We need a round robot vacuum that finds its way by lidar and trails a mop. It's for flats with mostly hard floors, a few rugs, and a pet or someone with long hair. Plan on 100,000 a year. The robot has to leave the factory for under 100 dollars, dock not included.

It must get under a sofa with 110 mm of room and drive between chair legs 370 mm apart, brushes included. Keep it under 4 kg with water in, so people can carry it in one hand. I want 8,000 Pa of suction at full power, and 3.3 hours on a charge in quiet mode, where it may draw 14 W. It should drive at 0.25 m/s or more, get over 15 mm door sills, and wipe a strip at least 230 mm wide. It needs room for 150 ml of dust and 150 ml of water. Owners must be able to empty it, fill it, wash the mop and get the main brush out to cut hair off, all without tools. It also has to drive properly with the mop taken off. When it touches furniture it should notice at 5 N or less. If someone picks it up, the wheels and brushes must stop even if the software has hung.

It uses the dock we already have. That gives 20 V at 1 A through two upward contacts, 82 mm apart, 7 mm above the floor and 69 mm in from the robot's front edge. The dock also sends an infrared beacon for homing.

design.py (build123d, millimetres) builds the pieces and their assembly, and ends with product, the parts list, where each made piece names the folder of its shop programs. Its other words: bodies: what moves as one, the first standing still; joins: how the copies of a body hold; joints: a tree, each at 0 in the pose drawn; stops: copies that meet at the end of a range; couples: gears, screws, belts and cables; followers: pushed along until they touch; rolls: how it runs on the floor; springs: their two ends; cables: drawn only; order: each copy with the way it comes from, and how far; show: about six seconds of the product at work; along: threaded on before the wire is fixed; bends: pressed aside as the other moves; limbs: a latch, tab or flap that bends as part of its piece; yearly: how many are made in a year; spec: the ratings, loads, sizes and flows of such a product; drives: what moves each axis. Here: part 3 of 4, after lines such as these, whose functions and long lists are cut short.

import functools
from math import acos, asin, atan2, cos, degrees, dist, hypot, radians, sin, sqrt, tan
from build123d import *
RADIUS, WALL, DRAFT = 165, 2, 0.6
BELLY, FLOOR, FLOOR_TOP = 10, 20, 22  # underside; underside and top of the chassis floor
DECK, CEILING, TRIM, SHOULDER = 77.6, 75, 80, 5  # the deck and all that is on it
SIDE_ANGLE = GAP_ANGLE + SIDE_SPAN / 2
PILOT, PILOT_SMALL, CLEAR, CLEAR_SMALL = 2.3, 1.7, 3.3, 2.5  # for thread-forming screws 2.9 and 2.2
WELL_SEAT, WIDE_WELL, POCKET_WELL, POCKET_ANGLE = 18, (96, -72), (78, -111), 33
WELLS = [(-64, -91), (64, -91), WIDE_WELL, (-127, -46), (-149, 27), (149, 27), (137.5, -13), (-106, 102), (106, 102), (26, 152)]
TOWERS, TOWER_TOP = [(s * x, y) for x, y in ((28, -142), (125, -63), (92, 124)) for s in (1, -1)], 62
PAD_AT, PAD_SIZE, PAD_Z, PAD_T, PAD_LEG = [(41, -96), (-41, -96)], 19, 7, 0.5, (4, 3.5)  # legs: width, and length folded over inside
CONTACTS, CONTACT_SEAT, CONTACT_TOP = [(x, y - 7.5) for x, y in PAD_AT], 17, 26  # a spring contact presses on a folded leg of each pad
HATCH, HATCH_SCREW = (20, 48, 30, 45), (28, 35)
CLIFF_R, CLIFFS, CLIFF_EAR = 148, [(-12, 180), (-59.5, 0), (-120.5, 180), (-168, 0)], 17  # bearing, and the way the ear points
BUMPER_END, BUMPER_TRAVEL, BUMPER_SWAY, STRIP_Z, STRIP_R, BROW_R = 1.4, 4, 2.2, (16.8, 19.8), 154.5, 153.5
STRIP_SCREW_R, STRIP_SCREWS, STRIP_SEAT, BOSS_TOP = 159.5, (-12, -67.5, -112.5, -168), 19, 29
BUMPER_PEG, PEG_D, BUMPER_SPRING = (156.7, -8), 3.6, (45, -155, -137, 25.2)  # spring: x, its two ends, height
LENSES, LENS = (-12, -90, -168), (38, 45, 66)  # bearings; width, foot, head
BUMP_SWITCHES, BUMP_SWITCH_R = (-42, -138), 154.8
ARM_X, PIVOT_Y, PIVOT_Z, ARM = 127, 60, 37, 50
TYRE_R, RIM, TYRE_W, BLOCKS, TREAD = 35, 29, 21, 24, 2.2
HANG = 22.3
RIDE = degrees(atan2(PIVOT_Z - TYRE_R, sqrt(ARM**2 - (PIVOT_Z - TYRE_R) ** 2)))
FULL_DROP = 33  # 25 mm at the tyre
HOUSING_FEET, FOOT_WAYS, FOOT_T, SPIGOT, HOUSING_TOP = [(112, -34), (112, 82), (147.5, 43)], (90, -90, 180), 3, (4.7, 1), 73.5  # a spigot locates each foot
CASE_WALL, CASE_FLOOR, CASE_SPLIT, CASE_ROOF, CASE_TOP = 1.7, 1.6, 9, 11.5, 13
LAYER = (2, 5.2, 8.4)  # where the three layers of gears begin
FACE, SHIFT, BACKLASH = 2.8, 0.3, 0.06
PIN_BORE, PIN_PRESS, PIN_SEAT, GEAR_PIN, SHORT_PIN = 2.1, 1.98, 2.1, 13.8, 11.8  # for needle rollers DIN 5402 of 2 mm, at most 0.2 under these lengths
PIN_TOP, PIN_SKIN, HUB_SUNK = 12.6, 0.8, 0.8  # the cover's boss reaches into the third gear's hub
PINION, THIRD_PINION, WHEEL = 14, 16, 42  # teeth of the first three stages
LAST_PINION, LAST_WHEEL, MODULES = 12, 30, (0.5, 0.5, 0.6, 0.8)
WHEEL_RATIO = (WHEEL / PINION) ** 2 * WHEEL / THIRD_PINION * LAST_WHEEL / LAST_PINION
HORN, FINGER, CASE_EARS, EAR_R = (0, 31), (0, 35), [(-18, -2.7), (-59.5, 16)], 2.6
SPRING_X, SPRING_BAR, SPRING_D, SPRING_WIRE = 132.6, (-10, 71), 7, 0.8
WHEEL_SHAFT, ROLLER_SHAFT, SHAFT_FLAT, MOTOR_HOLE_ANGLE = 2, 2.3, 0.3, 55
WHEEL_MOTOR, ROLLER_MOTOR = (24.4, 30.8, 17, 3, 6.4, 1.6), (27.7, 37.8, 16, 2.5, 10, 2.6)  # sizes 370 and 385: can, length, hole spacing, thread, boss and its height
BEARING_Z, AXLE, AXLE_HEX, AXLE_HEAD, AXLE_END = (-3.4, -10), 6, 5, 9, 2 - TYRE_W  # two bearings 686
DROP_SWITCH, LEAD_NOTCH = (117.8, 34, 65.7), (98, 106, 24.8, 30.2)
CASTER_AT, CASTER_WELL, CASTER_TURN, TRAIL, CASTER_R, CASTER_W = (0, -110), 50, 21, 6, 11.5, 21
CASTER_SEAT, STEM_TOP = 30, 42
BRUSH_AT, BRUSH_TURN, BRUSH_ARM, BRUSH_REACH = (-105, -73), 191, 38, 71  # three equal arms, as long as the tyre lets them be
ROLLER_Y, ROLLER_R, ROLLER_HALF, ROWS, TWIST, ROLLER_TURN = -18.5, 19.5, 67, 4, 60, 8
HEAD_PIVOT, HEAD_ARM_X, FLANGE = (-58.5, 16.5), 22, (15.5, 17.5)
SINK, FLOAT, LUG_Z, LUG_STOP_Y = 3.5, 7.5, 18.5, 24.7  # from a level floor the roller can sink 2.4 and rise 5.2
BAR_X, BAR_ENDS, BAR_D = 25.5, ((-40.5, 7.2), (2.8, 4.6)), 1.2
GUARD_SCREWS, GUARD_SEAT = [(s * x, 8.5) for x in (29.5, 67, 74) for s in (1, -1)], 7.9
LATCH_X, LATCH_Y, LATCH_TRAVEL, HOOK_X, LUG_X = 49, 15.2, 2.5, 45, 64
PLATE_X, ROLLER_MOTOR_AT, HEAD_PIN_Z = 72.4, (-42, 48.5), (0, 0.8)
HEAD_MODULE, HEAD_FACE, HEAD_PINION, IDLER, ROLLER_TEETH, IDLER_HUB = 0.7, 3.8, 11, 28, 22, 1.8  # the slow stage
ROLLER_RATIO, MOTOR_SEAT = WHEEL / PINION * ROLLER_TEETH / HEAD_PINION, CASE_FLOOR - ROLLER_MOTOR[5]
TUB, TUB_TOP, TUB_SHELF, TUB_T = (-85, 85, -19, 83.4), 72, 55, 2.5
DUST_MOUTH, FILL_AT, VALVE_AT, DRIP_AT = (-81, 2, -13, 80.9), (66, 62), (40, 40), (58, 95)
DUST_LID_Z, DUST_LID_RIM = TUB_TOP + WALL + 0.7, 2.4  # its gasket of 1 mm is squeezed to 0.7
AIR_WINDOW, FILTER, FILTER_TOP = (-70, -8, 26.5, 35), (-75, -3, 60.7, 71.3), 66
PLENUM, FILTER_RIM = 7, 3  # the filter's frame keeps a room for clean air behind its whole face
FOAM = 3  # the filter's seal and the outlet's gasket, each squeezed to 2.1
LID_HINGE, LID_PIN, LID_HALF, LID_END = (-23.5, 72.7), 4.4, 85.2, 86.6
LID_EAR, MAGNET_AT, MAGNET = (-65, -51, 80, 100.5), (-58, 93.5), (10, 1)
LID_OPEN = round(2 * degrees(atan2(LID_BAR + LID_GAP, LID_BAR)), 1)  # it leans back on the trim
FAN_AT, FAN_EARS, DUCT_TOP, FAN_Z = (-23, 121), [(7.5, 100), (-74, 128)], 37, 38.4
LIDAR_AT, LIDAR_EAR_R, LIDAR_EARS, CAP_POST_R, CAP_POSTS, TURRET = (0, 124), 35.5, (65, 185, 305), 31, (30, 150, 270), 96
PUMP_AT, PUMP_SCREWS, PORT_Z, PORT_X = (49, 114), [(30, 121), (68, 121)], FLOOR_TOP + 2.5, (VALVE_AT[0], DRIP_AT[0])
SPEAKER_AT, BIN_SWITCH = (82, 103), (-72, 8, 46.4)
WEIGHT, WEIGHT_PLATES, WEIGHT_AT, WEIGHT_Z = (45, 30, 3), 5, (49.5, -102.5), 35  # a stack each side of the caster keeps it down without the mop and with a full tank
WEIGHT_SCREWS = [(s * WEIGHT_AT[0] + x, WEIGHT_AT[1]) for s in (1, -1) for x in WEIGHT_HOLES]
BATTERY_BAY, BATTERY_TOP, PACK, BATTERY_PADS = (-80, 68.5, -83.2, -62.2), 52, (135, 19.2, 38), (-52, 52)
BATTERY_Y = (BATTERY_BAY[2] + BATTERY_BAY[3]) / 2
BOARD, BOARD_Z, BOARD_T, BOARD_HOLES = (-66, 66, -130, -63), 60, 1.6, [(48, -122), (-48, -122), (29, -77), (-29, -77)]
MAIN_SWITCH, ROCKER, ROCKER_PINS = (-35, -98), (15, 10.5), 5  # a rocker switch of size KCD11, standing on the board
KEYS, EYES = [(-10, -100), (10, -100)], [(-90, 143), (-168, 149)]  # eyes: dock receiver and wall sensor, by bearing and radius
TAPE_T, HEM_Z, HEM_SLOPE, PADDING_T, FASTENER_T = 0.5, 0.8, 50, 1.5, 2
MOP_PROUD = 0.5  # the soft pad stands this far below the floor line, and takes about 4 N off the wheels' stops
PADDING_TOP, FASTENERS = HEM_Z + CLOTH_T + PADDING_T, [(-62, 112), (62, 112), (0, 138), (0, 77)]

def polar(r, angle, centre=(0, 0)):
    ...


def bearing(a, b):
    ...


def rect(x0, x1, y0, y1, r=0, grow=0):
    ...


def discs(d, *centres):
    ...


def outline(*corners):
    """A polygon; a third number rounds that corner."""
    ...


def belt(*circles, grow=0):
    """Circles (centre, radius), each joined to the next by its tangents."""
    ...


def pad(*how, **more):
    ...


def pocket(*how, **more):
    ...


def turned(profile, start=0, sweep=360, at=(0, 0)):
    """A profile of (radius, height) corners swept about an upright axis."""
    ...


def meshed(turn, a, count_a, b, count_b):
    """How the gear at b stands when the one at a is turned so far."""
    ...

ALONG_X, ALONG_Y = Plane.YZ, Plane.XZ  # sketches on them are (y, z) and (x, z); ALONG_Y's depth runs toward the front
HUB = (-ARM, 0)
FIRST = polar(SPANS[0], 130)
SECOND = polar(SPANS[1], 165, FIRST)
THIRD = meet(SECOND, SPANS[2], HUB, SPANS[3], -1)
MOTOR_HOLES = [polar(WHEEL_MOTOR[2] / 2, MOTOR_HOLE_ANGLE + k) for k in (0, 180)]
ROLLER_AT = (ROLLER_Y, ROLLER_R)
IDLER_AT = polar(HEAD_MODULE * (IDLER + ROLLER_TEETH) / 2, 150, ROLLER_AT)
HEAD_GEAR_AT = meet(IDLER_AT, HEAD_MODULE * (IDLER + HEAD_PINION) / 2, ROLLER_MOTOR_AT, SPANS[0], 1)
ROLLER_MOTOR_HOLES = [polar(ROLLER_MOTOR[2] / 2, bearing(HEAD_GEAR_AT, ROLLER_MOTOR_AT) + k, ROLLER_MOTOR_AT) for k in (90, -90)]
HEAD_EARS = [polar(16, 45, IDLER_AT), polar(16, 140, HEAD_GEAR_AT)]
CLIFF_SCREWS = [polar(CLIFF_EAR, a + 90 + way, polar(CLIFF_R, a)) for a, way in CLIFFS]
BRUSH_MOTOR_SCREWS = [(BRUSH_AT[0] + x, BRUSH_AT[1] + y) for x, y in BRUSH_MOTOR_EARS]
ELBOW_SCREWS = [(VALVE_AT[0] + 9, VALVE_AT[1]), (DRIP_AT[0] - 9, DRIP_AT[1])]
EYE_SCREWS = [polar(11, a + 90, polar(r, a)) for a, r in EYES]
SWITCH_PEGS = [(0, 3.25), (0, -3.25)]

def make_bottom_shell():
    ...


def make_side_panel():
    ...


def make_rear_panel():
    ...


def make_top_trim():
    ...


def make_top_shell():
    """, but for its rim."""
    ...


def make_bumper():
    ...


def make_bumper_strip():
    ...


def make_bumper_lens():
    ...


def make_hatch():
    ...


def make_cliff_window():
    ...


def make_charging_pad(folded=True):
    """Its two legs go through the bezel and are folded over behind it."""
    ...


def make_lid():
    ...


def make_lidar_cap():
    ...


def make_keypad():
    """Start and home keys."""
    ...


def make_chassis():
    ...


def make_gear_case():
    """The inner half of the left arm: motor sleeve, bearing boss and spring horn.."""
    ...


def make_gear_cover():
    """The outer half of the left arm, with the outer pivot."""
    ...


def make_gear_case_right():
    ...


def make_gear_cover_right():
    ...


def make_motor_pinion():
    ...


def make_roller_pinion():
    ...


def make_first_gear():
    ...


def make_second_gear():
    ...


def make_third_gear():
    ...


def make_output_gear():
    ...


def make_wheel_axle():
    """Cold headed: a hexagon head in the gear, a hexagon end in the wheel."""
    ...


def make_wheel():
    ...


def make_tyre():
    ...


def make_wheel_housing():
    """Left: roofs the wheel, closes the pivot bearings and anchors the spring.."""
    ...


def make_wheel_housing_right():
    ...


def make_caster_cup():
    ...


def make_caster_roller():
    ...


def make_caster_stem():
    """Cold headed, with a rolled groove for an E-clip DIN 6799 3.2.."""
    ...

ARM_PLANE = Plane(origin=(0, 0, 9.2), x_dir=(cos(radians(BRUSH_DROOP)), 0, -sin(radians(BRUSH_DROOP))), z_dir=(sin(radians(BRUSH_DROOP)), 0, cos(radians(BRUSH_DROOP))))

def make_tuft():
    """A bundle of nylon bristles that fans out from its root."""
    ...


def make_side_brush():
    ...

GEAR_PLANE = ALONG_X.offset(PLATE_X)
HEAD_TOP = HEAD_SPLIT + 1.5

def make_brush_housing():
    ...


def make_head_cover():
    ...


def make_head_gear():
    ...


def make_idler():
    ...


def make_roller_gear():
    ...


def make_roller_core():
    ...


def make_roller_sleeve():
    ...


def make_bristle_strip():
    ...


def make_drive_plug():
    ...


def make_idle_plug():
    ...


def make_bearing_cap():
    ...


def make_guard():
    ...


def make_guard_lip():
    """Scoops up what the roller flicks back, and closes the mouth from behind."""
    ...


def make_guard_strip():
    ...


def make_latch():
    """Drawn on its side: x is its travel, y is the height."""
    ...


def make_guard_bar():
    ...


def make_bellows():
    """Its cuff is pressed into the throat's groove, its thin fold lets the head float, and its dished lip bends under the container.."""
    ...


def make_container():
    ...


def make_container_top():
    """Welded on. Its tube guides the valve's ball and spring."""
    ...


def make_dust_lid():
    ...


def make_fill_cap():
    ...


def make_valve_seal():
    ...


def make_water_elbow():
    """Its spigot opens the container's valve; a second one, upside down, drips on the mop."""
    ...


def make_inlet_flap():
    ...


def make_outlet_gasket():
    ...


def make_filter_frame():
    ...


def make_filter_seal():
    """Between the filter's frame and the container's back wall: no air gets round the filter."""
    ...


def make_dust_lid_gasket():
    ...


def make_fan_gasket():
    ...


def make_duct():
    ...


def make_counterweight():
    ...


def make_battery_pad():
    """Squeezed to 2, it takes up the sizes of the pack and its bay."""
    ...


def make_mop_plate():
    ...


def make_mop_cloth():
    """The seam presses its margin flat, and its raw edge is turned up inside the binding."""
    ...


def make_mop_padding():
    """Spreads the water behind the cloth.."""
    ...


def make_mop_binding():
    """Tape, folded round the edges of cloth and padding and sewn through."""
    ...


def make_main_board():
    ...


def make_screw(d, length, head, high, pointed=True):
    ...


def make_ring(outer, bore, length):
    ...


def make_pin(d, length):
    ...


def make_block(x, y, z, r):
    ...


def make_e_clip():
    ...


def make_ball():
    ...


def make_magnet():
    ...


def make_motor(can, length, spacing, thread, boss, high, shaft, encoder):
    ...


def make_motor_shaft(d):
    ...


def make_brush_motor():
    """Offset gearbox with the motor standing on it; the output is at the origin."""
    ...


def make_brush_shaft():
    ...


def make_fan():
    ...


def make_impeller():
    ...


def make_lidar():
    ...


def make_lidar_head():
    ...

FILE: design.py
def make_pump():
    x, y = PUMP_AT
    with BuildPart() as p:
        pad(rect(x - 13, x + 13, y + 2, y + 14, 2), FLOOR_TOP, 40, 0)
        pad(discs(15.5, (x, 32)), -y - 14, -y - 36, 0, ALONG_Y)
        pad(belt(*[(s, 3.6) for s in PUMP_SCREWS]), 30, 32, 0)
        pad(discs(2.8, *[(px, PORT_Z) for px in PORT_X]), -y - 2, -y + 3, 0, ALONG_Y)
        pocket(discs(1.4, *[(px, PORT_Z) for px in PORT_X]), -y + 3, -y - 7, 0, ALONG_Y)
        pocket(discs(1.4, (y + 6.3, PORT_Z)), *PORT_X, 0, ALONG_X)
        pocket(discs(CLEAR, *PUMP_SCREWS), 30, 32, 0)
    return p.part


def hose(*points):
    with BuildPart() as p:
        with BuildLine():
            path = FilletPolyline(*points, radius=10) if len(points) > 2 else Line(*points)
        with BuildSketch(Plane(origin=points[0], z_dir=(0, 1, 0))):
            Circle(2)
            Circle(1.25, mode=Mode.SUBTRACT)
        sweep(path=path)
    return p.part


def make_suction_hose():
    x, y = VALVE_AT
    return hose((x, y + 5.5, 16), (x, 92, 16), (x, 106, PORT_Z), (x, PUMP_AT[1] + 1.5, PORT_Z))


def make_drip_hose():
    x, y = DRIP_AT
    return hose((x, y + 5.5, PORT_Z), (x, PUMP_AT[1] + 1.5, PORT_Z))


def make_switch():
    """Subminiature microswitch lying on its side; the lever is on +x."""
    with BuildPart() as p:
        pad(rect(-3.25, 3.25, -6.4, 6.4), 0, 5.8, 0)
        pad([rect(-6, -3, y - 0.4, y + 0.4) for y in (-5, 0, 5)], 2.4, 3.4, 0)
        pocket(Pos(-1.75, 0) * discs(2, *SWITCH_PEGS), 0, 5.8, 0)
        pocket(rect(0.5, 3.3, -5.7, -5.4), 1, 4.8, 0)
    return p.part


def make_switch_lever(length=17, rise=4.2):
    """Free, it rises 4.2; under the container it is drawn pressed."""
    with BuildPart() as p:
        pad(outline((0.5, -5.7), (3.55, -5.7), (3.55, -4.5), (3.55 + rise, length - 6), (3.25 + rise, length - 6), (3.25, -4.5), (3.25, -5.4), (0.5, -5.4)), 1, 4.8, 0)
    return p.part


def make_cliff_sensor():
    low = FLOOR_TOP + 1.2
    with BuildPart() as p:
        pad(rect(-4.6, 4.6, -12.6, 12.6, 1), low, 31, 0)
        pad(belt(((0, 10), 3), ((0, CLIFF_EAR), 2.8)), 28, 29.6, 0)
        pad(discs(4, (0, 5.5), (0, -5.5)), low, 20, 0)
        pad(rect(-2.2, 2.2, -5, 5), 31, 35, 0)
        pocket(discs(CLEAR_SMALL, (0, CLIFF_EAR)), 28, 30, 0)
    return p.part


def make_infrared_eye():
    with BuildPart() as p:
        pad(rect(-3.5, 2, -7.5, 7.5, 1), 50, 62, 0)
        pad(belt(((-0.7, 6), 2.6), ((0, 11), 2.6)), 60.4, 62, 0)
        pad(discs(4.4, (-3.6, 55), (3.6, 55)), 2, 4, 0, ALONG_X)
        pocket(discs(CLEAR_SMALL, (0, 11)), 60, 62, 0)
    return p.part


def make_battery():
    """Four 18650 cells, two by two, in a sleeve, with the protection board and a socket that faces down at one end."""
    length, width, height = PACK
    with BuildPart() as p:
        pad(rect(-width / 2, width / 2, 0, height, 9.3), -length / 2, length / 2, 0, ALONG_X)
        pad(rect(-length / 2 - 11.8, 0.5 - length / 2, -width / 2, -1, 0.5), 27, 34, 0)
    return p.part


def make_contact():
    """Its plunger is drawn pushed in by 1.5 of its 2.5, and its collar bears on the chassis."""
    tip = PAD_Z + 2 * PAD_T + WALL
    with BuildPart() as p:
        add(turned([(0, tip), (0.9, tip, 0.4), (0.9, tip + 2.5), (1.2, tip + 2.5), (1.5, tip + 3), (1.5, CONTACT_SEAT - 1), (2.3, CONTACT_SEAT - 1), (2.3, CONTACT_SEAT), (1.5, CONTACT_SEAT),
                    (1.5, FLOOR_TOP), (1.1, FLOOR_TOP + 0.6), (1.1, CONTACT_TOP), (0, CONTACT_TOP)]))
    return p.part


def make_main_switch():
    length, width = ROCKER
    top = TRIM - BOARD_Z - BOARD_T
    with BuildPart() as p:
        pad(rect(-length / 2, length / 2, -width / 2, width / 2, grow=-0.9), 0, top - 1.5, 0)
        pad(rect(-length / 2, length / 2, -width / 2, width / 2, 0.5), top - 1.5, top, 0)
        pad(outline((-5, top - 1), (5, top - 1), (5, top + 1.8), (0, top + 0.6), (-5, top + 0.2)), -3.2, 3.2, 0, ALONG_Y)
    return p.part


def make_key_switch():
    with BuildPart() as p:
        pad(rect(-3, 3, -3, 3), 0, 3.5, 0)
        pad(discs(3.5), 3.5, 5, 0)
    return p.part



LIFT = ARM * (sin(radians(HANG)) - sin(radians(RIDE)))
BODY = Pos(0, 0, LIFT)
SIDES = (1, -1)
OVER = Rot(180, 0, 0)


def at(x, y, z):
    return [x, y, z + LIFT]


def on_arm(side, place=(0, 0), z=0, turn=0, over=False):
    """A place in a wheel arm; the right arm is the left one's mirror image."""
    arm = BODY * Pos(side * ARM_X, PIVOT_Y, PIVOT_Z) * ALONG_X.location * Rot(0, 0, HANG)
    return arm * Pos(*place, side * z) * Rot(0, 0, turn) * (OVER if (side < 0) != over else Location())


def on_head(place, z=0, turn=0):
    return BODY * GEAR_PLANE.location * Pos(*place, z) * Rot(0, 0, turn)


def on_roller(x=0, turn=0, over=False):
    return BODY * ALONG_X.location * Pos(*ROLLER_AT, x) * Rot(0, 0, ROLLER_TURN - 90 + turn) * (OVER if over else Location())


def upright(places, z, over=False):
    return [BODY * Pos(*place, z) * (OVER if over else Location()) for place in places]


def between(a, b):
    return Plane(origin=a, z_dir=Vector(b) - Vector(a)).location


def spot(location):
    return list(location.position)


FIRST_TURN = meshed(0, (0, 0), PINION, FIRST, WHEEL)
SECOND_TURN = meshed(FIRST_TURN, FIRST, PINION, SECOND, WHEEL)
THIRD_TURN = meshed(SECOND_TURN, SECOND, THIRD_PINION, THIRD, WHEEL)
HUB_TURN = meshed(THIRD_TURN, THIRD, LAST_PINION, HUB, LAST_WHEEL)
IDLER_TURN = meshed(ROLLER_TURN - 90, ROLLER_AT, ROLLER_TEETH, IDLER_AT, IDLER)
HEAD_GEAR_TURN = meshed(IDLER_TURN, IDLER_AT, IDLER, HEAD_GEAR_AT, HEAD_PINION)
HEAD_PINION_TURN = meshed(HEAD_GEAR_TURN, HEAD_GEAR_AT, WHEEL, ROLLER_MOTOR_AT, PINION)
CASTER = BODY * Pos(*CASTER_AT) * Rot(0, 0, CASTER_TURN)
CASTER_AXLE = CASTER * Pos(0, TRAIL, CASTER_R) * ALONG_X.location
BRUSH = BODY * Pos(*BRUSH_AT) * Rot(0, 0, BRUSH_TURN)
CLIFF_PLACES = [BODY * Rot(0, 0, a) * Pos(CLIFF_R, 0) * Rot(0, 0, way) for a, way in CLIFFS]
SWITCH_PLACES = [BODY * Rot(0, 0, a) * Pos(BUMP_SWITCH_R, 0, FLOOR_TOP + 2.9) * Rot(90 + 90 * s, 0, 0) * Pos(0, 0, -2.9) for s, a in zip(SIDES, BUMP_SWITCHES)] + [
    BODY * Pos(s * DROP_SWITCH[0], DROP_SWITCH[1], DROP_SWITCH[2] + 2.9) * Rot(0, 90 + 90 * s, 0) * Rot(0, 0, 90) * Pos(0, 0, -2.9) for s in SIDES]
BIN_SWITCH_PLACE = BODY * Plane(origin=(BIN_SWITCH[0], BIN_SWITCH[1] - 2.9, BIN_SWITCH[2] + 3.25), x_dir=(0, 0, 1), z_dir=(0, 1, 0)).location
FILTER_PLACE = BODY * Pos(0, FILTER[3] + PLENUM, FLOOR_TOP + WALL) * Rot(-DRAFT, 0, 0) * Pos(0, -FILTER[3] - PLENUM, -FLOOR_TOP - WALL)  # it leans with the wall
MOP_PAD = BODY * Pos(0, 0, -MOP_PROUD)
BALL_Z, BALL_LIFT = 30.45, 3.4


def wheel_spring_ends(side):
    horn, bar = Vector(spot(on_arm(side, HORN, SPRING_X - ARM_X))), Vector(at(side * SPRING_X, *SPRING_BAR))
    way = (horn - bar).normalized()
    return list(bar + way * 2.1), list(horn - way * 2.6)


def bumper_spring_ends(side):
    x, front, seat, z = BUMPER_SPRING
    return at(side * x, seat, z), at(side * x, front, z)


def latch_spring_ends(side):
    return at(side * (LATCH_X - 9), LATCH_Y, 13.6), at(side * (LATCH_X + 3), LATCH_Y, 13.6)


VALVE_SPRING_ENDS = at(*VALVE_AT, TUB_TOP), at(*VALVE_AT, BALL_Z + 2)


def make_wheel_spring():
    return make_ring(SPRING_D, SPRING_D - 2 * SPRING_WIRE, round(dist(*wheel_spring_ends(1)), 1))


def make_bumper_spring():
    return make_ring(5.6, 4.8, dist(*bumper_spring_ends(1)))


def make_latch_spring():
    return make_ring(3, 2.4, dist(*latch_spring_ends(1)))


def make_valve_spring():
    return make_ring(5.2, 4.5, dist(*VALVE_SPRING_ENDS))


if __name__ == "__main__":
    screw, short_screw, long_screw = (make_screw(2.9, length, 5.5, 2.4) for length in (9.5, 8, 13))
    small_screw = make_screw(2.2, 6.5, 4.2, 1.8)
    wheel_motor, cliff_sensor, eye, switch, lever = make_motor(*WHEEL_MOTOR, WHEEL_SHAFT, True), make_cliff_sensor(), make_infrared_eye(), make_switch(), make_switch_lever()
    key_switch, contact = make_key_switch(), make_contact()
    assembly = Compound(children=[
        BODY * make_chassis(),  # Chassis-1
        BODY * make_bottom_shell(),  # Bottom shell-1
        *[place * screw for place in upright(WELLS + [POCKET_WELL], WELL_SEAT, True)],  # Shell screw
        BODY * make_hatch(),  # Hatch-1
        *[place * small_screw for place in upright([HATCH_SCREW], BELLY + WALL, True)],  # Hatch screw
        *[place * make_charging_pad() for place in upright(PAD_AT, PAD_Z)],  # Charging pad
        *[place * contact for place in upright(CONTACTS, 0)],  # Charging contact
        *[BODY * Rot(0, 0, a) * make_side_panel() for a in (SIDE_ANGLE, 180 - SIDE_ANGLE)],  # Side panel
        BODY * Rot(0, 0, 90) * make_rear_panel(),  # Rear panel-1
        BODY * make_top_shell(),  # Top shell-1
        *[place * screw for place in upright(TOWERS, TOWER_TOP - WALL, True)],  # Tower screw
        BODY * make_top_trim(),  # Top trim-1
        BODY * make_lid(),  # Lid-1
        *[BODY * Pos(*MAGNET_AT, z) * make_magnet() for z in (DECK + 0.2, DECK - MAGNET[1])],  # Lid magnet
        BODY * make_keypad(),  # Keypad-1
        BODY * make_bumper(),  # Bumper-1
        BODY * make_bumper_strip(),  # Bumper strip-1
        *[place * small_screw for place in upright([polar(STRIP_SCREW_R, a) for a in STRIP_SCREWS], STRIP_SEAT, True)],  # Strip screw
        *[BODY * Rot(0, 0, a) * make_bumper_lens() for a in LENSES],  # Bumper lens
        *[between(*bumper_spring_ends(s)) * make_bumper_spring() for s in SIDES],  # Bumper spring
        *[place * switch for place in SWITCH_PLACES + [BIN_SWITCH_PLACE]],  # Switch
        *[place * lever for place in SWITCH_PLACES],  # Switch lever
        BIN_SWITCH_PLACE * make_switch_lever(rise=2.4),  # Container switch lever-1
        *[place * make_cliff_window() for place in CLIFF_PLACES],  # Cliff window
        *[place * cliff_sensor for place in CLIFF_PLACES],  # Cliff sensor
        *[place * small_screw for place in upright(CLIFF_SCREWS, 29.6)],  # Cliff screw
        *[BODY * Rot(0, 0, a) * Pos(r, 0) * eye for a, r in EYES],  # Infrared eye
        *[place * small_screw for place in upright(EYE_SCREWS, 60.4, True)],  # Eye screw

        on_arm(1) * make_gear_case(),  # Gear case left-1
        on_arm(-1, over=True) * make_gear_case_right(),  # Gear case right-1
        on_arm(1) * make_gear_cover(),  # Gear cover left-1
        on_arm(-1, over=True) * make_gear_cover_right(),  # Gear cover right-1
        *[on_arm(s, ear, CASE_SPLIT + 1.8) * small_screw for s in SIDES for ear in CASE_EARS + [HORN]],  # Case screw
        *[on_arm(s, turn=MOTOR_HOLE_ANGLE) * wheel_motor for s in SIDES],  # Wheel motor
        *[on_arm(s) * make_motor_shaft(WHEEL_SHAFT) for s in SIDES],  # Wheel motor shaft
        *[on_arm(s, hole, CASE_FLOOR) * make_screw(3, 5, 5.6, 2.4, False) for s in SIDES for hole in MOTOR_HOLES],  # Wheel motor screw
        *[on_arm(s, z=LAYER[0] - 0.1) * make_motor_pinion() for s in SIDES],  # Motor pinion
        *[on_arm(s, FIRST, LAYER[0], FIRST_TURN) * make_first_gear() for s in SIDES],  # First gear
        *[on_arm(s, SECOND, LAYER[1], SECOND_TURN) * make_second_gear() for s in SIDES],  # Second gear
        *[on_arm(s, THIRD, LAYER[2] + FACE, THIRD_TURN, True) * make_third_gear() for s in SIDES],  # Third gear
        *[on_arm(s, HUB, turn=HUB_TURN) * make_output_gear() for s in SIDES],  # Output gear
        *[on_arm(s, centre, PIN_TOP - GEAR_PIN) * make_pin(2, GEAR_PIN) for s in SIDES for centre in (FIRST, THIRD)],  # Gear pin
        *[on_arm(s, SECOND, PIN_TOP - SHORT_PIN) * make_pin(2, SHORT_PIN) for s in SIDES],  # Short gear pin
        *[on_arm(s, HUB, turn=HUB_TURN) * make_wheel_axle() for s in SIDES],  # Wheel axle
        *[on_arm(s, HUB, z) * make_ring(13, 8.2, 5) for s in SIDES for z in BEARING_Z],  # Wheel bearing outer
        *[on_arm(s, HUB, z) * make_ring(8.2, 6, 5) for s in SIDES for z in BEARING_Z],  # Wheel bearing inner
        *[on_arm(s, HUB, turn=HUB_TURN) * make_wheel() for s in SIDES],  # Wheel
        *[on_arm(s, HUB, turn=HUB_TURN) * make_tyre() for s in SIDES],  # Tyre
        *[on_arm(s, HUB, -TYRE_W, over=True) * make_screw(3, 6, 5.6, 2.4, False) for s in SIDES],  # Wheel screw
        BODY * make_wheel_housing(),  # Wheel housing left-1
        BODY * make_wheel_housing_right(),  # Wheel housing right-1
        *[place * screw for place in upright([(s * x, y) for s in SIDES for x, y in HOUSING_FEET], PIVOT_Z + FOOT_T)],  # Housing screw
        *[between(*wheel_spring_ends(s)) * make_wheel_spring() for s in SIDES],  # Wheel spring

        CASTER * make_caster_cup(),  # Caster cup-1
        CASTER * make_caster_stem(),  # Caster stem-1
        CASTER * Pos(0, 0, STEM_TOP - 2.1) * make_e_clip(),  # Caster clip-1
        CASTER_AXLE * make_caster_roller(),  # Caster roller-1
        CASTER_AXLE * Pos(0, 0, -15) * make_pin(3, 30),  # Caster axle-1

        BODY * Pos(*BRUSH_AT) * make_brush_motor(),  # Side brush motor-1
        BRUSH * make_brush_shaft(),  # Side brush shaft-1
        *[place * screw for place in upright(BRUSH_MOTOR_SCREWS, 33)],  # Brush motor screw
        BRUSH * make_side_brush(),  # Side brush-1
        *[BRUSH * Rot(0, 0, a) * ARM_PLANE.location * make_tuft() for a in (0, 120, 240)],  # Tuft
        BRUSH * Pos(0, 0, 6.6) * OVER * make_screw(2.5, 6, 5, 2.1, False),  # Side brush screw-1

        BODY * make_brush_housing(),  # Brush housing-1
        on_head((0, 0)) * make_head_cover(),  # Head cover-1
        *[on_head(ear, HEAD_TOP) * small_screw for ear in HEAD_EARS],  # Head cover screw
        on_head(ROLLER_MOTOR_AT, MOTOR_SEAT, bearing(*ROLLER_MOTOR_HOLES)) * make_motor(*ROLLER_MOTOR, ROLLER_SHAFT, False),  # Roller motor-1
        on_head(ROLLER_MOTOR_AT, turn=HEAD_PINION_TURN) * make_motor_shaft(ROLLER_SHAFT),  # Roller motor shaft-1
        on_head(ROLLER_MOTOR_AT, LAYER[0] - 0.1, HEAD_PINION_TURN) * make_roller_pinion(),  # Roller pinion-1
        *[on_head(hole, CASE_FLOOR) * make_screw(2.5, 6, 5, 2.1, False) for hole in ROLLER_MOTOR_HOLES],  # Roller motor screw
        *[on_head(centre, z) * make_pin(2, SHORT_PIN) for centre, z in zip((HEAD_GEAR_AT, IDLER_AT), HEAD_PIN_Z)],  # Head pin
        on_head(HEAD_GEAR_AT, LAYER[0], HEAD_GEAR_TURN) * make_head_gear(),  # Head gear-1
        on_head(ROLLER_AT, LAYER[1] - 4.1) * make_ring(14, 10, 4),  # Roller bush-1
        on_head(IDLER_AT, LAYER[1], IDLER_TURN) * make_idler(),  # Idler-1
        on_roller(PLATE_X) * make_roller_gear(),  # Roller gear-1
        on_roller() * make_roller_core(),  # Roller core-1
        on_roller() * make_roller_sleeve(),  # Roller sleeve-1
        *[on_roller(turn=k * 360 / ROWS) * make_bristle_strip() for k in range(ROWS)],  # Bristle strip
        on_roller(ROLLER_HALF) * make_drive_plug(),  # Drive plug-1
        on_roller(-ROLLER_HALF, over=True) * make_idle_plug(),  # Idle plug-1
        on_roller(-78.6) * make_pin(3, 8),  # Roller pin-1
        on_roller(-78.2) * make_ring(7, 4.3, 3),  # Roller bearing outer-1
        on_roller(-78.2) * make_ring(4.3, 3, 3),  # Roller bearing inner-1
        on_roller(-75.2, -ROLLER_TURN, True) * make_bearing_cap(),  # Bearing cap-1
        BODY * make_guard(),  # Guard-1
        BODY * make_guard_lip(),  # Guard lip-1
        BODY * make_guard_strip(),  # Guard strip-1
        *[place * small_screw for place in upright(GUARD_SCREWS, GUARD_SEAT, True)],  # Guard screw
        *[BODY * Pos(s * BAR_X, 0) * make_guard_bar() for s in SIDES],  # Guard bar
        *[BODY * Pos(s * LATCH_X, LATCH_Y) * Rot(0, 0, 90 - 90 * s) * Rot(90, 0, 0) * make_latch() for s in SIDES],  # Latch
        *[between(*latch_spring_ends(s)) * make_latch_spring() for s in SIDES],  # Latch spring
        BODY * make_bellows(),  # Bellows-1

        BODY * make_container(),  # Container-1
        BODY * make_container_top(),  # Container top-1
        BODY * make_dust_lid(),  # Dust lid-1
        BODY * Pos(0, 0, DUST_LID_Z - 1) * make_dust_lid_gasket(),  # Dust lid gasket-1
        BODY * Pos(*FILL_AT) * make_fill_cap(),  # Fill cap-1
        BODY * Pos(0, 0, TUB_SHELF + WALL) * make_inlet_flap(),  # Inlet flap-1
        FILTER_PLACE * Pos((FILTER[0] + FILTER[1]) / 2, (FILTER[2] + FILTER[3]) / 2, FLOOR_TOP + WALL) * make_block(FILTER[1] - FILTER[0], FILTER[3] - FILTER[2], FILTER_TOP - FLOOR_TOP - WALL, 0),  # Filter-1
        FILTER_PLACE * Pos(0, FILTER[3] + PLENUM) * ALONG_Y.location * make_filter_frame(),  # Filter frame-1
        FILTER_PLACE * Pos(0, FILTER[3] + PLENUM + FOAM) * ALONG_Y.location * make_filter_seal(),  # Filter seal-1
        BODY * Pos(0, TUB[3], TUB_TOP) * Rot(-DRAFT, 0, 0) * Pos(0, FOAM, -TUB_TOP) * ALONG_Y.location * make_outlet_gasket(),  # Outlet gasket-1
        BODY * Pos(*VALVE_AT) * make_valve_seal(),  # Valve seal-1
        BODY * Pos(*VALVE_AT, BALL_Z) * make_ball(),  # Valve ball-1
        between(*VALVE_SPRING_ENDS) * make_valve_spring(),  # Valve spring-1
        BODY * Pos(*VALVE_AT, 16) * make_water_elbow(),  # Water elbow-1
        BODY * Pos(*DRIP_AT, PORT_Z) * Rot(0, 180, 0) * make_water_elbow(),  # Water elbow-2
        BODY * Pos(*ELBOW_SCREWS[0], 15.2) * OVER * small_screw,  # Elbow screw-1
        BODY * Pos(*ELBOW_SCREWS[1], PORT_Z + 0.8) * small_screw,  # Elbow screw-2
        BODY * make_pump(),  # Pump-1
        *[place * screw for place in upright(PUMP_SCREWS, 32)],  # Pump screw
        BODY * make_suction_hose(),  # Suction hose-1
        BODY * make_drip_hose(),  # Drip hose-1
        BODY * make_duct(),  # Duct-1
        BODY * Pos(*FAN_AT, DUCT_TOP) * make_fan_gasket(),  # Fan gasket-1
        BODY * make_fan(),  # Fan-1
        BODY * Pos(*FAN_AT) * make_impeller(),  # Impeller-1
        *[place * long_screw for place in upright(FAN_EARS, FAN_Z + 1.6)],  # Fan screw

        BODY * Pos(*LIDAR_AT) * make_lidar(),  # Lidar-1
        BODY * Pos(*LIDAR_AT) * make_lidar_head(),  # Lidar head-1
        *[place * small_screw for place in upright([polar(LIDAR_EAR_R, a, LIDAR_AT) for a in LIDAR_EARS], 67, True)],  # Lidar screw
        BODY * Pos(*LIDAR_AT) * make_lidar_cap(),  # Lidar cap-1
        *[place * make_screw(2.2, 9.5, 4.2, 1.8) for place in upright([polar(CAP_POST_R, a, LIDAR_AT) for a in CAP_POSTS], CEILING, True)],  # Cap screw
        BODY * Pos(0, 0, BOARD_Z) * make_main_board(),  # Main board-1
        *[place * short_screw for place in upright(BOARD_HOLES, BOARD_Z + BOARD_T)],  # Board screw
        *[place * key_switch for place in upright(KEYS, BOARD_Z + BOARD_T)],  # Key switch
        BODY * Pos(*MAIN_SWITCH, BOARD_Z + BOARD_T) * make_main_switch(),  # Main switch-1
        BODY * Pos(0, BATTERY_Y, BATTERY_TOP - PACK[2]) * make_battery(),  # Battery-1
        *[BODY * Pos(x, BATTERY_Y, BELLY + WALL) * make_battery_pad() for x in BATTERY_PADS],  # Battery pad
        BODY * Pos(*SPEAKER_AT, FLOOR_TOP) * make_pin(23, 5),  # Speaker-1
        *[BODY * Pos(s * WEIGHT_AT[0], WEIGHT_AT[1], WEIGHT_Z + k * WEIGHT[2]) * make_counterweight() for k in range(WEIGHT_PLATES) for s in SIDES],  # Counterweight
        *[place * make_screw(2.9, 25, 5.5, 2.4) for place in upright(WEIGHT_SCREWS, WEIGHT_Z + WEIGHT_PLATES * WEIGHT[2])],  # Weight screw

        BODY * make_mop_plate(),  # Mop plate-1
        *[MOP_PAD * Pos(*place, PADDING_TOP) * make_block(50, 20, FASTENER_T, 2) for place in FASTENERS],  # Hook and loop pad
        MOP_PAD * make_mop_padding(),  # Mop padding-1
        MOP_PAD * make_mop_cloth(),  # Mop cloth-1
        MOP_PAD * make_mop_binding(),  # Mop binding-1
    ])


# The product

UP, DOWN, LEFT, RIGHT, AHEAD, AFT = [0, 0, 1], [0, 0, -1], [1, 0, 0], [-1, 0, 0], [0, -1, 0], [0, 1, 0]
BLACK, GREY, JET = "#333335 plastic", "#454548 plastic", "#1c1c1e plastic"


def made(folder, material, finish=BLACK, **more):
    return {"folder": folder, "material": material, "finish": finish, **more}

def bought(name, grams, finish=JET, material="ABS", **more):
    return {"bought": name, "grams": grams, "finish": finish, "material": material, **more}


def tapped(d, pitch, places, z0, z1):
    return [{"male": False, "d": d, "pitch": pitch, "from": [*p, z0], "to": [*p, z1]} for p in places]


def copies(name, *numbers):
    """Name-1 to Name-n for one number, or from the first number to the second."""
    return [f"{name}-{k}" for k in range(numbers[0] if len(numbers) == 2 else 1, numbers[-1] + 1)]


def put(names, way=None, travel=30, **more):
    return {"put": names if isinstance(names, list) else [names], **({"from": way, "travel": travel} if way else {}), **more}


def hinge(name, on, moves, point, axis, **more):
    return {"name": name, "type": "hinge", "on": on, "moves": moves, "at": point, "axis": axis, **more}


def slide(name, on, moves, point, axis, travel, **more):
    return {"name": name, "type": "slide", "on": on, "moves": moves, "at": point, "axis": axis, "range": travel, **more}


WHEEL_RPM, ROLLER_RPM, FAN_RPM = 4800, 7700, 36000
WHEEL_MOTOR_NAME = f"brushed motor size 370, 14.4 V 5 W {WHEEL_RPM} rpm, with Hall encoder"
ROLLER_MOTOR_NAME = f"brushed motor size 385, 14.4 V 12 W {ROLLER_RPM} rpm, with socket"
BRUSH_MOTOR_NAME = "geared DC motor 14.4 V 2 W, 50:1, 150 rpm"
FAN_NAME = f"brushless blower motor 14.4 V 55 W {FAN_RPM} rpm, suction fan for 8000 Pa with driver"
LIDAR_NAME = "360 degree lidar unit 5 V 2 W, with its motor and belt"
SWITCH_NAME = "subminiature hinge-lever microswitch 30 V 0.1 A"
# The machine screws (ISO 7045) have a nylon locking patch, which their catalogue names leave out
SCREWS = {"TAPPING 2.9x9.5": ["Shell screw", "Tower screw", "Housing screw", "Brush motor screw", "Pump screw"], "TAPPING 2.9x8": ["Board screw"], "TAPPING 2.9x13": ["Fan screw"], "TAPPING 2.9x25": ["Weight screw"],
          "TAPPING 2.2x6.5": ["Hatch screw", "Strip screw", "Cliff screw", "Eye screw", "Case screw", "Head cover screw", "Guard screw", "Lidar screw", "Elbow screw"], "TAPPING 2.2x9.5": ["Cap screw"],
          "ISO7045 M3x5": ["Wheel motor screw"], "ISO7045 M3x6": ["Wheel screw"], "ISO7045 M2.5x6": ["Roller motor screw", "Side brush screw"]}

pieces = {
    "Chassis": made("chassis", "ABS", JET), "Bottom shell": made("bottom_shell", "ABS"), "Hatch": made("hatch", "ABS"),
    "Side panel": made("side_panel", "ABS"), "Rear panel": made("rear_panel", "ABS"), "Top shell": made("top_shell", "PC-ABS"), "Lid": made("lid", "PC-ABS", "#1e1e20 plastic"),
    "Top trim": made("top_trim", "PC-ABS", "#1e1e20 plastic"), "Counterweight": made("counterweight", "mild steel S235", "zinc steel"),
    "Lidar cap": made("lidar_cap", "PC-ABS"), "Keypad": made("keypad", "TPE", "grey rubber"),
    "Bumper": made("bumper", "PC-ABS"), "Bumper strip": made("bumper_strip", "ABS"), "Bumper lens": made("bumper_lens", "PC", "#08080a plastic"),
    "Cliff window": made("cliff_window", "PC", "clear"), "Charging pad": made("charging_pad", "brass C260", "nickel", set=True),
    "Gear case left": made("gear_case_left", "PA6-GF30", JET), "Gear case right": made("gear_case_right", "PA6-GF30", JET),
    "Gear cover left": made("gear_cover_left", "PA6-GF30", JET), "Gear cover right": made("gear_cover_right", "PA6-GF30", JET),
    "Motor pinion": made("motor_pinion", "acetal (POM)", "white plastic"), "First gear": made("first_gear", "PA6", "#e6dfc8 plastic"), "Second gear": made("second_gear", "acetal (POM)", "white plastic"),
    "Third gear": made("third_gear", "PA6", "#e6dfc8 plastic"), "Output gear": made("output_gear", "acetal (POM)", "white plastic"),
    "Wheel axle": made("wheel_axle", "cold-heading steel C10C", "zinc steel", threads=tapped(3, 0.5, [(0, 0)], AXLE_END, AXLE_END + 6.5)),
    "Wheel": made("wheel", "ABS", JET), "Tyre": made("tyre", "TPE", "#2a2a2c rubber"),
    "Wheel housing left": made("wheel_housing_left", "ABS", JET), "Wheel housing right": made("wheel_housing_right", "ABS", JET),
    "Wheel spring": made("wheel_spring", "spring steel", "zinc steel"), "Bumper spring": made("bumper_spring", "stainless steel 304", "steel"),
    "Latch spring": made("latch_spring", "stainless steel 304", "steel"), "Valve spring": made("valve_spring", "stainless steel 304", "steel"),
    "Caster cup": made("caster_cup", "acetal (POM)", "#2a2a2c plastic"), "Caster roller": made("caster_roller", "PA6", GREY), "Caster stem": made("caster_stem", "stainless steel 304", "steel"),
    "Side brush": made("side_brush", "TPU"), "Brush housing": made("brush_housing", "ABS", JET), "Head cover": made("head_cover", "acetal (POM)", JET),
    "Roller pinion": made("roller_pinion", "acetal (POM)", "white plastic"), "Head gear": made("head_gear", "PA6", "#e6dfc8 plastic"), "Idler": made("idler", "acetal (POM)", "white plastic"), "Roller gear": made("roller_gear", "PA6", "#e6dfc8 plastic"),
    "Roller core": made("roller_core", "ABS", JET), "Roller sleeve": made("roller_sleeve", "TPE", "#404043 rubber"),
    "Drive plug": made("drive_plug", "ABS"), "Idle plug": made("idle_plug", "ABS"), "Bearing cap": made("bearing_cap", "acetal (POM)", JET),
    "Guard": made("guard", "ABS"), "Guard strip": made("guard_strip", "ABS"), "Guard lip": made("guard_lip", "rubber EPDM", "#333335 rubber"), "Guard bar": made("guard_bar", "stainless steel 304", "steel"), "Latch": made("latch", "acetal (POM)", "#2a2a2c plastic"),
    "Bellows": made("bellows", "silicone", "grey rubber"), "Container": made("container", "PC", "clear"), "Container top": made("container_top", "PC", "clear"), "Dust lid": made("dust_lid", "ABS", GREY),
    "Fill cap": made("fill_cap", "silicone", "blue rubber"), "Inlet flap": made("inlet_flap", "rubber", "black rubber"), "Valve seal": made("valve_seal", "silicone", "blue rubber"),
    "Outlet gasket": made("outlet_gasket", "foam", "black foam"), "Fan gasket": made("fan_gasket", "foam", "black foam"),
    "Filter frame": made("filter_frame", "ABS", GREY), "Battery pad": made("battery_pad", "foam", "black foam"), "Filter seal": made("filter_seal", "foam", "black foam"), "Dust lid gasket": made("dust_lid_gasket", "foam", "black foam"),
    "Water elbow": made("water_elbow", "acetal (POM)", "white plastic"), "Duct": made("duct", "ABS", JET), "Main board": made("main_board", "FR4", "green"),
    "Mop plate": made("mop_plate", "ABS"), "Mop cloth": made("mop_cloth", "fabric", "#5b93dc fabric"), "Mop padding": made("mop_padding", "felt", "white felt"),

    **{name: {"bought": size, "finish": "blackened steel"} for size, names in SCREWS.items() for name in names},
    "Gear pin": bought(f"needle roller DIN 5402 2 x {GEAR_PIN}", 0.34, "steel", "bearing steel 100Cr6"),
    **dict.fromkeys(("Short gear pin", "Head pin"), bought(f"needle roller DIN 5402 2 x {SHORT_PIN}", 0.29, "steel", "bearing steel 100Cr6")),
    "Roller pin": {"bought": "ISO2338 3x8"}, "Caster axle": {"bought": "ISO2338 3x30"},
    "Caster clip": {"bought": "DIN6799 3.2"}, "Valve ball": {"bought": "BALL 6", "material": "stainless steel 316"}, "Lid magnet": {"bought": "MAGNET 10x1"},
    "Wheel bearing outer": {"bought": "BEARING 686"}, "Wheel bearing inner": {"bought": "BEARING 686"},
    "Roller bearing outer": {"bought": "BEARING 683"}, "Roller bearing inner": {"bought": "BEARING 683"},
    "Roller bush": bought("oil-filled sintered bronze bush 10 x 14 x 4", 2, "bronze", "sintered bronze"),
    "Wheel motor": bought(WHEEL_MOTOR_NAME, 60, "zinc steel", "steel", threads=tapped(3, 0.5, [(s * WHEEL_MOTOR[2] / 2, 0) for s in SIDES], 0, -4)),
    "Wheel motor shaft": bought(WHEEL_MOTOR_NAME, 1, "steel", "steel"),
    "Roller motor": bought(ROLLER_MOTOR_NAME, 82, "zinc steel", "steel", threads=tapped(2.5, 0.45, [(s * ROLLER_MOTOR[2] / 2, 0) for s in SIDES], 0, -4)),
    "Roller motor shaft": bought(ROLLER_MOTOR_NAME, 1, "steel", "steel"),
    "Side brush motor": bought(BRUSH_MOTOR_NAME, 58), "Side brush shaft": bought(BRUSH_MOTOR_NAME, 6, "steel", "steel", threads=tapped(2.5, 0.45, [(0, 0)], 8.4, 15)),
    "Fan": bought(FAN_NAME, 150), "Impeller": bought(FAN_NAME, 25, "white plastic"), "Lidar": bought(LIDAR_NAME, 115), "Lidar head": bought(LIDAR_NAME, 55),
    "Pump": bought("peristaltic water pump 5 V 2 W", 35, "white plastic", "PP"), "Speaker": bought("speaker 23 mm 8 ohm 0.5 W", 7),
    "Suction hose": bought("silicone hose 2.5 x 4", 1, "clear", "silicone", tube=4), "Drip hose": bought("silicone hose 2.5 x 4, short", 0.2, "clear", "silicone", tube=4),
    "Switch": bought(SWITCH_NAME, 0.7), "Switch lever": bought(SWITCH_NAME, 0.1, "steel", "stainless spring steel 301", flexible=True), "Container switch lever": bought(SWITCH_NAME, 0.1, "steel", "stainless spring steel 301", flexible=True),
    "Main switch": bought("rocker switch KCD11 30 V 3 A, with board pins", 2), "Charging contact": bought("gold-plated spring contact pin 3 x 16, 3 A, with solder cup", 0.6, "gold", "brass C360"),
    "Key switch": bought("tact switch 6 x 6 x 5", 0.3), "Cliff sensor": bought("infrared cliff sensor module 3.3 V", 4), "Infrared eye": bought("infrared sensor module 3.3 V", 2),
    "Battery": bought("lithium-ion battery pack 14.4 V 3500 mAh, four 18650 cells with protection and thermistor", 205, "blue plastic", "PVC"),
    "Filter": bought("pleated air filter cartridge 72 x 42 x 10.6 with mesh and foam", 12, "white", "felt"),
    "Tuft": bought("nylon bristle tuft", 0.4, "#2a2a2c plastic", "PA6", flexible=True), "Bristle strip": bought("nylon bristle strip brush", 3, JET, "PA6", flexible=True),
    "Mop binding": bought("polyester binding tape 10 mm, off the roll", 1.5, "#5089d6 fabric", "fabric"),
    "Hook and loop pad": bought("hook and loop fastener 50 x 20, one half self-adhesive, one sewn on", 0.8, "black fabric", "fabric"),
}

bodies = {
    "frame": ["Chassis-1"], "lid": ["Lid-1", "Lid magnet-1"],
    "bumper": ["Bumper-1", "Bumper strip-1", *copies("Strip screw", 4), *copies("Bumper lens", 3)],
    "caster fork": ["Caster cup-1", "Caster stem-1", "Caster clip-1", "Caster axle-1"], "caster roller": ["Caster roller-1"],
    "side brush": ["Side brush shaft-1", "Side brush-1", "Side brush screw-1", *copies("Tuft", 3)],
    "brush head": ["Brush housing-1", "Head cover-1", *copies("Head cover screw", 2), "Roller motor-1", *copies("Roller motor screw", 2), *copies("Head pin", 2), "Roller bush-1", "Roller bearing outer-1", "Bearing cap-1",
                   "Guard-1", "Guard lip-1", "Guard strip-1", *copies("Guard screw", 6), *copies("Guard bar", 2), *copies("Latch spring", 2)],
    "roller": ["Roller gear-1", "Roller core-1", "Roller sleeve-1", *copies("Bristle strip", ROWS), "Drive plug-1", "Idle plug-1", "Roller pin-1", "Roller bearing inner-1"],
    "idler": ["Idler-1"], "head gear": ["Head gear-1"], "roller rotor": ["Roller motor shaft-1", "Roller pinion-1"],
    "impeller": ["Impeller-1"], "lidar head": ["Lidar head-1"], "valve ball": ["Valve ball-1"],
    "container": ["Container-1", "Container top-1", "Dust lid-1", "Dust lid gasket-1", "Fill cap-1", "Inlet flap-1", "Filter-1", "Filter frame-1", "Filter seal-1", "Outlet gasket-1", "Valve seal-1", "Valve spring-1"],
}
joints = [
    hinge("caster swivel", "frame", "caster fork", spot(CASTER * Pos(0, 0, CASTER_SEAT + 5)), UP),
    hinge("caster roller", "caster fork", "caster roller", spot(CASTER_AXLE), [*polar(1, CASTER_TURN), 0]),
    hinge("side brush", "frame", "side brush", at(*BRUSH_AT, FLOOR_TOP), UP),
    hinge("brush head", "frame", "brush head", at(0, *HEAD_PIVOT), LEFT, range=[-SINK, FLOAT], holds_by="load"),
    hinge("roller", "brush head", "roller", at(0, *ROLLER_AT), LEFT),
    hinge("idler", "brush head", "idler", spot(on_head(IDLER_AT, LAYER[1])), LEFT),
    hinge("head gear", "brush head", "head gear", spot(on_head(HEAD_GEAR_AT, LAYER[1])), LEFT),
    hinge("roller rotor", "brush head", "roller rotor", spot(on_head(ROLLER_MOTOR_AT)), LEFT),
    hinge("fan", "frame", "impeller", at(*FAN_AT, 52), UP),
    hinge("lidar", "frame", "lidar head", at(*LIDAR_AT, 67), UP),
    slide("bumper", "frame", "bumper", at(0, -RADIUS, 45), AFT, [0, BUMPER_TRAVEL]),  # a knock on one side also swings it about the other peg, and shifts it up to 2.2 sideways
    hinge("lid", "frame", "lid", at(0, *LID_HINGE), LEFT, range=[0, LID_OPEN], holds_by="hand"),  # shut, the two magnets hold it, and it holds the container in
    slide("container", "frame", "container", at(0, 50, 50), UP, [0, 70], comes_out=True, holds_by="hand", after={"lid": LID_OPEN}),
    slide("valve", "container", "valve ball", at(*VALVE_AT, BALL_Z), UP, [-BALL_LIFT, 0]),
]
couples = [
    {"follows": "idler", "drive": "roller", "ratio": -ROLLER_TEETH / IDLER, "between": ["Idler-1", "Roller gear-1"]},
    {"follows": "head gear", "drive": "idler", "ratio": -IDLER / HEAD_PINION, "between": ["Head gear-1", "Idler-1"]},
    {"follows": "roller rotor", "drive": "head gear", "ratio": -WHEEL / PINION, "between": ["Roller pinion-1", "Head gear-1"]},
]
drives = [
    {"joint": "roller", "by": ["Roller motor-1", "Roller motor shaft-1"], "rated": 0.07, "peak": 0.16, "speed": round(6 * ROLLER_RPM / ROLLER_RATIO)},
    {"joint": "side brush", "by": ["Side brush motor-1", "Side brush shaft-1"], "rated": 0.03, "peak": 0.1, "speed": 900},
    {"joint": "fan", "by": ["Fan-1", "Impeller-1"], "rated": 0.012, "peak": 0.02, "speed": 6 * FAN_RPM},
    {"joint": "lidar", "by": ["Lidar-1", "Lidar head-1"], "rated": 0.005, "peak": 0.015, "speed": 1800},
]
stops = [
    {"joint": "brush head", "at": -SINK, "between": ["Brush housing-1", "Bottom shell-1"]}, {"joint": "brush head", "at": FLOAT, "between": ["Brush housing-1", "Chassis-1"]},
    {"joint": "bumper", "at": 0, "between": ["Bumper strip-1", "Chassis-1"]}, {"joint": "bumper", "at": BUMPER_TRAVEL, "between": ["Bumper-1", "Chassis-1"]},
    {"joint": "lid", "at": 0, "between": ["Lid-1", "Chassis-1"]}, {"joint": "lid", "at": LID_OPEN, "between": ["Lid-1", "Top trim-1"]},
    {"joint": "container", "at": 0, "between": ["Container-1", "Chassis-1"]},
]
springs = [{"copy": "Valve spring-1", "from": ["container", VALVE_SPRING_ENDS[0]], "to": ["valve ball", VALVE_SPRING_ENDS[1]]}]
joins = [
    *[[c, "Bottom shell-1", "stake"] for c in copies("Charging pad", 2)],
    *[[c, "Bumper-1", "glue"] for c in copies("Bumper lens", 3)],
    *[[c, "Chassis-1", "glue"] for c in ("Switch-1", "Switch-2", "Switch-5", "Speaker-1")], ["Bellows-1", "Chassis-1", "press"],
    ["Keypad-1", "Top shell-1", "glue"], ["Lid magnet-1", "Lid-1", "glue"], ["Lid magnet-2", "Top shell-1", "glue"],
    ["Top trim-1", "Top shell-1", "glue"], *[[c, "Main board-1", "solder"] for c in copies("Key switch", 2) + ["Main switch-1"]],
    *[[c, "Chassis-1", "press"] for c in copies("Charging contact", 2)], *[[c, "Bottom shell-1", "glue"] for c in copies("Battery pad", 2)],
    ["Caster stem-1", "Caster cup-1", "press"], ["Caster axle-1", "Caster cup-1", "snap"], ["Caster clip-1", "Caster stem-1", "snap"],
    *[[c, "Side brush-1", "overmould"] for c in copies("Tuft", 3)],
    ["Roller pinion-1", "Roller motor shaft-1", "press"], *[[c, "Brush housing-1", "press"] for c in ["Roller bush-1", *copies("Head pin", 2)]], ["Guard lip-1", "Guard-1", "glue"],
    ["Roller sleeve-1", "Roller core-1", "overmould"], *[[c, "Roller sleeve-1", "glue"] for c in copies("Bristle strip", ROWS)],
    ["Drive plug-1", "Roller core-1", "glue"], ["Idle plug-1", "Roller core-1", "glue"], ["Roller pin-1", "Idle plug-1", "glue"],
    ["Roller bearing inner-1", "Roller pin-1", "press"], ["Roller bearing outer-1", "Bearing cap-1", "press"], *[[c, "Guard-1", "glue"] for c in copies("Guard bar", 2)],
    ["Container top-1", "Container-1", "weld"], ["Dust lid-1", "Container top-1", "snap"], ["Fill cap-1", "Container top-1", "press"], ["Inlet flap-1", "Container-1", "glue"],
    ["Valve seal-1", "Container-1", "press"], ["Outlet gasket-1", "Container-1", "glue"], ["Filter frame-1", "Filter-1", "glue"], ["Filter seal-1", "Filter frame-1", "glue"], ["Dust lid gasket-1", "Dust lid-1", "glue"],
    ["Duct-1", "Chassis-1", "glue"], ["Fan gasket-1", "Duct-1", "glue"],
    ["Suction hose-1", "Water elbow-1", "press"], ["Suction hose-1", "Pump-1", "press"], ["Drip hose-1", "Water elbow-2", "press"], ["Drip hose-1", "Pump-1", "press"],
    ["Mop plate-1", "Bottom shell-1", "snap"], ["Mop binding-1", "Mop cloth-1", "sew"], ["Mop padding-1", "Mop cloth-1", "sew"], ["Mop binding-1", "Mop padding-1", "sew"],
    *[[c, other, how] for c in copies("Hook and loop pad", 4) for other, how in (("Mop plate-1", "glue"), ("Mop padding-1", "sew"))],  # each pad is two halves that peel apart
]
bends = [["Bellows-1", "Brush housing-1"], ["Container switch lever-1", "Container-1"]]
bends += [[tuft, other] for tuft in copies("Tuft", 3) for other in ["Roller sleeve-1", *copies("Bristle strip", ROWS)]]
followers = [{"joint": "valve", "between": ["Valve ball-1", "Water elbow-1"], "toward": -1}]
limbs = [{"name": "inlet flap", "of": "Inlet flap-1", "box": [[-38, -9, -1], [38, 8, 2]], "at": at(0, -9, TUB_SHELF + WALL + 0.5), "axis": LEFT, "range": [0, 45]}]
wheel_steps = []

for n, (s, hand) in enumerate(zip(SIDES, ("left", "right")), 1):
    out, inward = [s, 0, 0], [-s, 0, 0]
    arm, case, cover, housing = f"{hand} arm", f"Gear case {hand}-1", f"Gear cover {hand}-1", f"Wheel housing {hand}-1"
    pins, case_screws, motor_screws = copies("Gear pin", 2 * n - 1, 2 * n) + [f"Short gear pin-{n}"], copies("Case screw", 3 * n - 2, 3 * n), copies("Wheel motor screw", 2 * n - 1, 2 * n)
    outer, inner = copies("Wheel bearing outer", 2 * n - 1, 2 * n), copies("Wheel bearing inner", 2 * n - 1, 2 * n)
    bodies[arm] = [case, cover, f"Wheel motor-{n}", *pins, *case_screws, *motor_screws, *outer]
    bodies[f"{hand} wheel"] = [f"{name}-{n}" for name in ("Wheel", "Tyre", "Wheel axle", "Output gear", "Wheel screw")] + inner
    bodies[f"{hand} latch"] = [f"Latch-{n}"]
    # Standing, the robot's weight takes each arm to its upper stop; lifted, the spring takes it to the lower one
    joints += [hinge(f"{hand} suspension", "frame", arm, spot(on_arm(s)), LEFT, range=[RIDE - HANG, FULL_DROP - HANG], lifted=True, holds_by="load"),
               hinge(f"{hand} wheel", arm, f"{hand} wheel", spot(on_arm(s, HUB, -4)), LEFT),
               slide(f"{hand} latch", "brush head", f"{hand} latch", at(s * LATCH_X, LATCH_Y, 9), inward, [0, LATCH_TRAVEL])]
    driver, gear = f"{hand} wheel", f"Output gear-{n}"
    for stage, name, centre, ratio in (("third gear", "Third gear", THIRD, LAST_WHEEL / LAST_PINION), ("second gear", "Second gear", SECOND, WHEEL / THIRD_PINION),
                                       ("first gear", "First gear", FIRST, WHEEL / PINION), ("rotor", "Motor pinion", (0, 0), WHEEL / PINION)):
        bodies[f"{hand} {stage}"] = [f"{name}-{n}"] + [f"Wheel motor shaft-{n}"] * (stage == "rotor")
        joints.append(hinge(f"{hand} {stage}", arm, f"{hand} {stage}", spot(on_arm(s, centre, LAYER[1])), LEFT))
        couples.append({"follows": f"{hand} {stage}", "drive": driver, "ratio": -ratio, "between": [f"{name}-{n}", gear]})
        driver, gear = f"{hand} {stage}", f"{name}-{n}"
    drives.append({"joint": f"{hand} wheel", "by": [f"Wheel motor-{n}", f"Wheel motor shaft-{n}"], "rated": 0.2, "peak": 0.5, "speed": round(6 * WHEEL_RPM / WHEEL_RATIO)})
    stops += [{"joint": f"{hand} suspension", "at": RIDE - HANG, "between": [cover, housing]}, {"joint": f"{hand} suspension", "at": FULL_DROP - HANG, "between": [case, "Chassis-1"]},
              {"joint": f"{hand} latch", "at": 0, "between": [f"Latch-{n}", "Guard-1"]}, {"joint": f"{hand} latch", "at": LATCH_TRAVEL, "between": [f"Latch-{n}", "Guard strip-1"]}]
    for name, ends, fixed, moving in (("Wheel spring", wheel_spring_ends(s), "frame", arm), ("Bumper spring", bumper_spring_ends(s), "frame", "bumper"), ("Latch spring", latch_spring_ends(s), "brush head", f"{hand} latch")):
        springs.append({"copy": f"{name}-{n}", "from": [fixed, ends[0]], "to": [moving, ends[1]]})
    joins += [*[[c, case, "press"] for c in outer + pins], *[[c, f"Wheel axle-{n}", "press"] for c in inner], [f"Motor pinion-{n}", f"Wheel motor shaft-{n}", "press"],
              [f"Tyre-{n}", f"Wheel-{n}", "overmould"], [f"Switch-{n + 2}", housing, "glue"]]
    bends += [[f"Switch lever-{n}", "Bumper-1"], [f"Switch lever-{n + 2}", case]]  # the levers turn in their switches, by 2.6 and 3 mm of their 4.2
    wheel_steps += [
        {"group": f"{hand} module", "steps": [
            # A tube anvil in the empty seat backs the first bearing's inner ring under the axle; the second bearing is then pressed on by both rings, with the axle's head and the case backed
            put(case), put([outer[0], inner[0]], out), put(f"Output gear-{n}", out), put(f"Wheel axle-{n}", out, 40), put([outer[1], inner[1]], inward),
            put([f"Wheel motor-{n}", f"Wheel motor shaft-{n}"], inward, 50), put(motor_screws, out),
            put(f"Motor pinion-{n}", out), put(pins, out), put(f"First gear-{n}", out), put(f"Second gear-{n}", out),
            put(f"Third gear-{n}", out), put(cover, out), put(case_screws, out),
            {"group": f"{hand} tyred wheel", "steps": [put(f"Wheel-{n}"), put(f"Tyre-{n}", out)]}, put(f"@{hand} tyred wheel", inward, 45), put(f"Wheel screw-{n}", inward)]},
        put(f"@{hand} module", UP, 110),  # the chassis is the lower half of its cradle, where most such robots have a cassette that drops out below
        {"group": f"{hand} housing", "steps": [put(housing), put([f"Switch-{n + 2}", f"Switch lever-{n + 2}"], DOWN, 50)]}, put(f"@{hand} housing", UP, 60),
        put(copies("Housing screw", 3 * n - 2, 3 * n), UP, 50), put(f"Wheel spring-{n}", UP)]

# Pins, bores and teeth of all three gearboxes are greased before their covers go on
order = [
    put("Chassis-1"), put(copies("Cliff window", 4), UP), put(copies("Cliff sensor", 4), UP), put(copies("Cliff screw", 4), UP),
    put(["Switch-1", "Switch lever-1"], UP), put(["Switch-2", "Switch lever-2"], UP), put(["Switch-5", "Container switch lever-1"], UP), put("Speaker-1", UP),
    put("Duct-1", UP, 60), put("Fan gasket-1", UP, 45), put(["Fan-1", "Impeller-1"], UP, 45), put(copies("Fan screw", 2), UP, 50),
    put("Water elbow-1", DOWN), put("Elbow screw-1", DOWN), put("Water elbow-2", UP), put("Elbow screw-2", UP), put("Pump-1", UP), put(copies("Pump screw", 2), UP),
    put("Suction hose-1", in_place="threaded"), put("Drip hose-1", in_place="threaded"),
    put(["Side brush motor-1", "Side brush shaft-1"], UP, 50), put(copies("Brush motor screw", 3), UP),
    {"group": "caster", "steps": [put("Caster cup-1"), put("Caster stem-1", DOWN, 40),
                                  {"group": "caster wheel", "steps": [put("Caster roller-1"), put("Caster axle-1", [*polar(1, CASTER_TURN), 0])]}, put("@caster wheel", DOWN)]},
    put("@caster", DOWN, 45), put("Caster clip-1", [*polar(1, CASTER_TURN + 180), 0], 10),
    put(copies("Charging contact", 2), DOWN), *[put(copies("Counterweight", 2 * k + 1, 2 * k + 2), UP) for k in range(WEIGHT_PLATES)], put(copies("Weight screw", 4), UP, 40),
    *wheel_steps,
    {"group": "board", "steps": [put("Main board-1"), put(copies("Key switch", 2), UP, 10), put("Main switch-1", UP, 10)]}, put("@board", UP), put(copies("Board screw", 4), UP),
    {"group": "container", "steps": [
        put("Container-1"), put("Valve seal-1", DOWN), put("Inlet flap-1", UP), put("Valve ball-1", UP, 50), put("Valve spring-1", UP, 50), put("Container top-1", UP, 50),
        {"group": "filter", "steps": [put("Filter-1"), put("Filter frame-1", AFT), put("Filter seal-1", AFT)]}, put("@filter", UP, 60),
        {"group": "dust lid", "steps": [put("Dust lid-1"), put("Dust lid gasket-1", DOWN)]}, put("@dust lid", UP), put("Fill cap-1", UP), put("Outlet gasket-1", AFT)]},
    put("@container", UP, 70),
    put("Side panel-1", [*polar(1, SIDE_ANGLE), 0]), put("Side panel-2", [*polar(1, 180 - SIDE_ANGLE), 0]), put("Rear panel-1", AFT, 70),
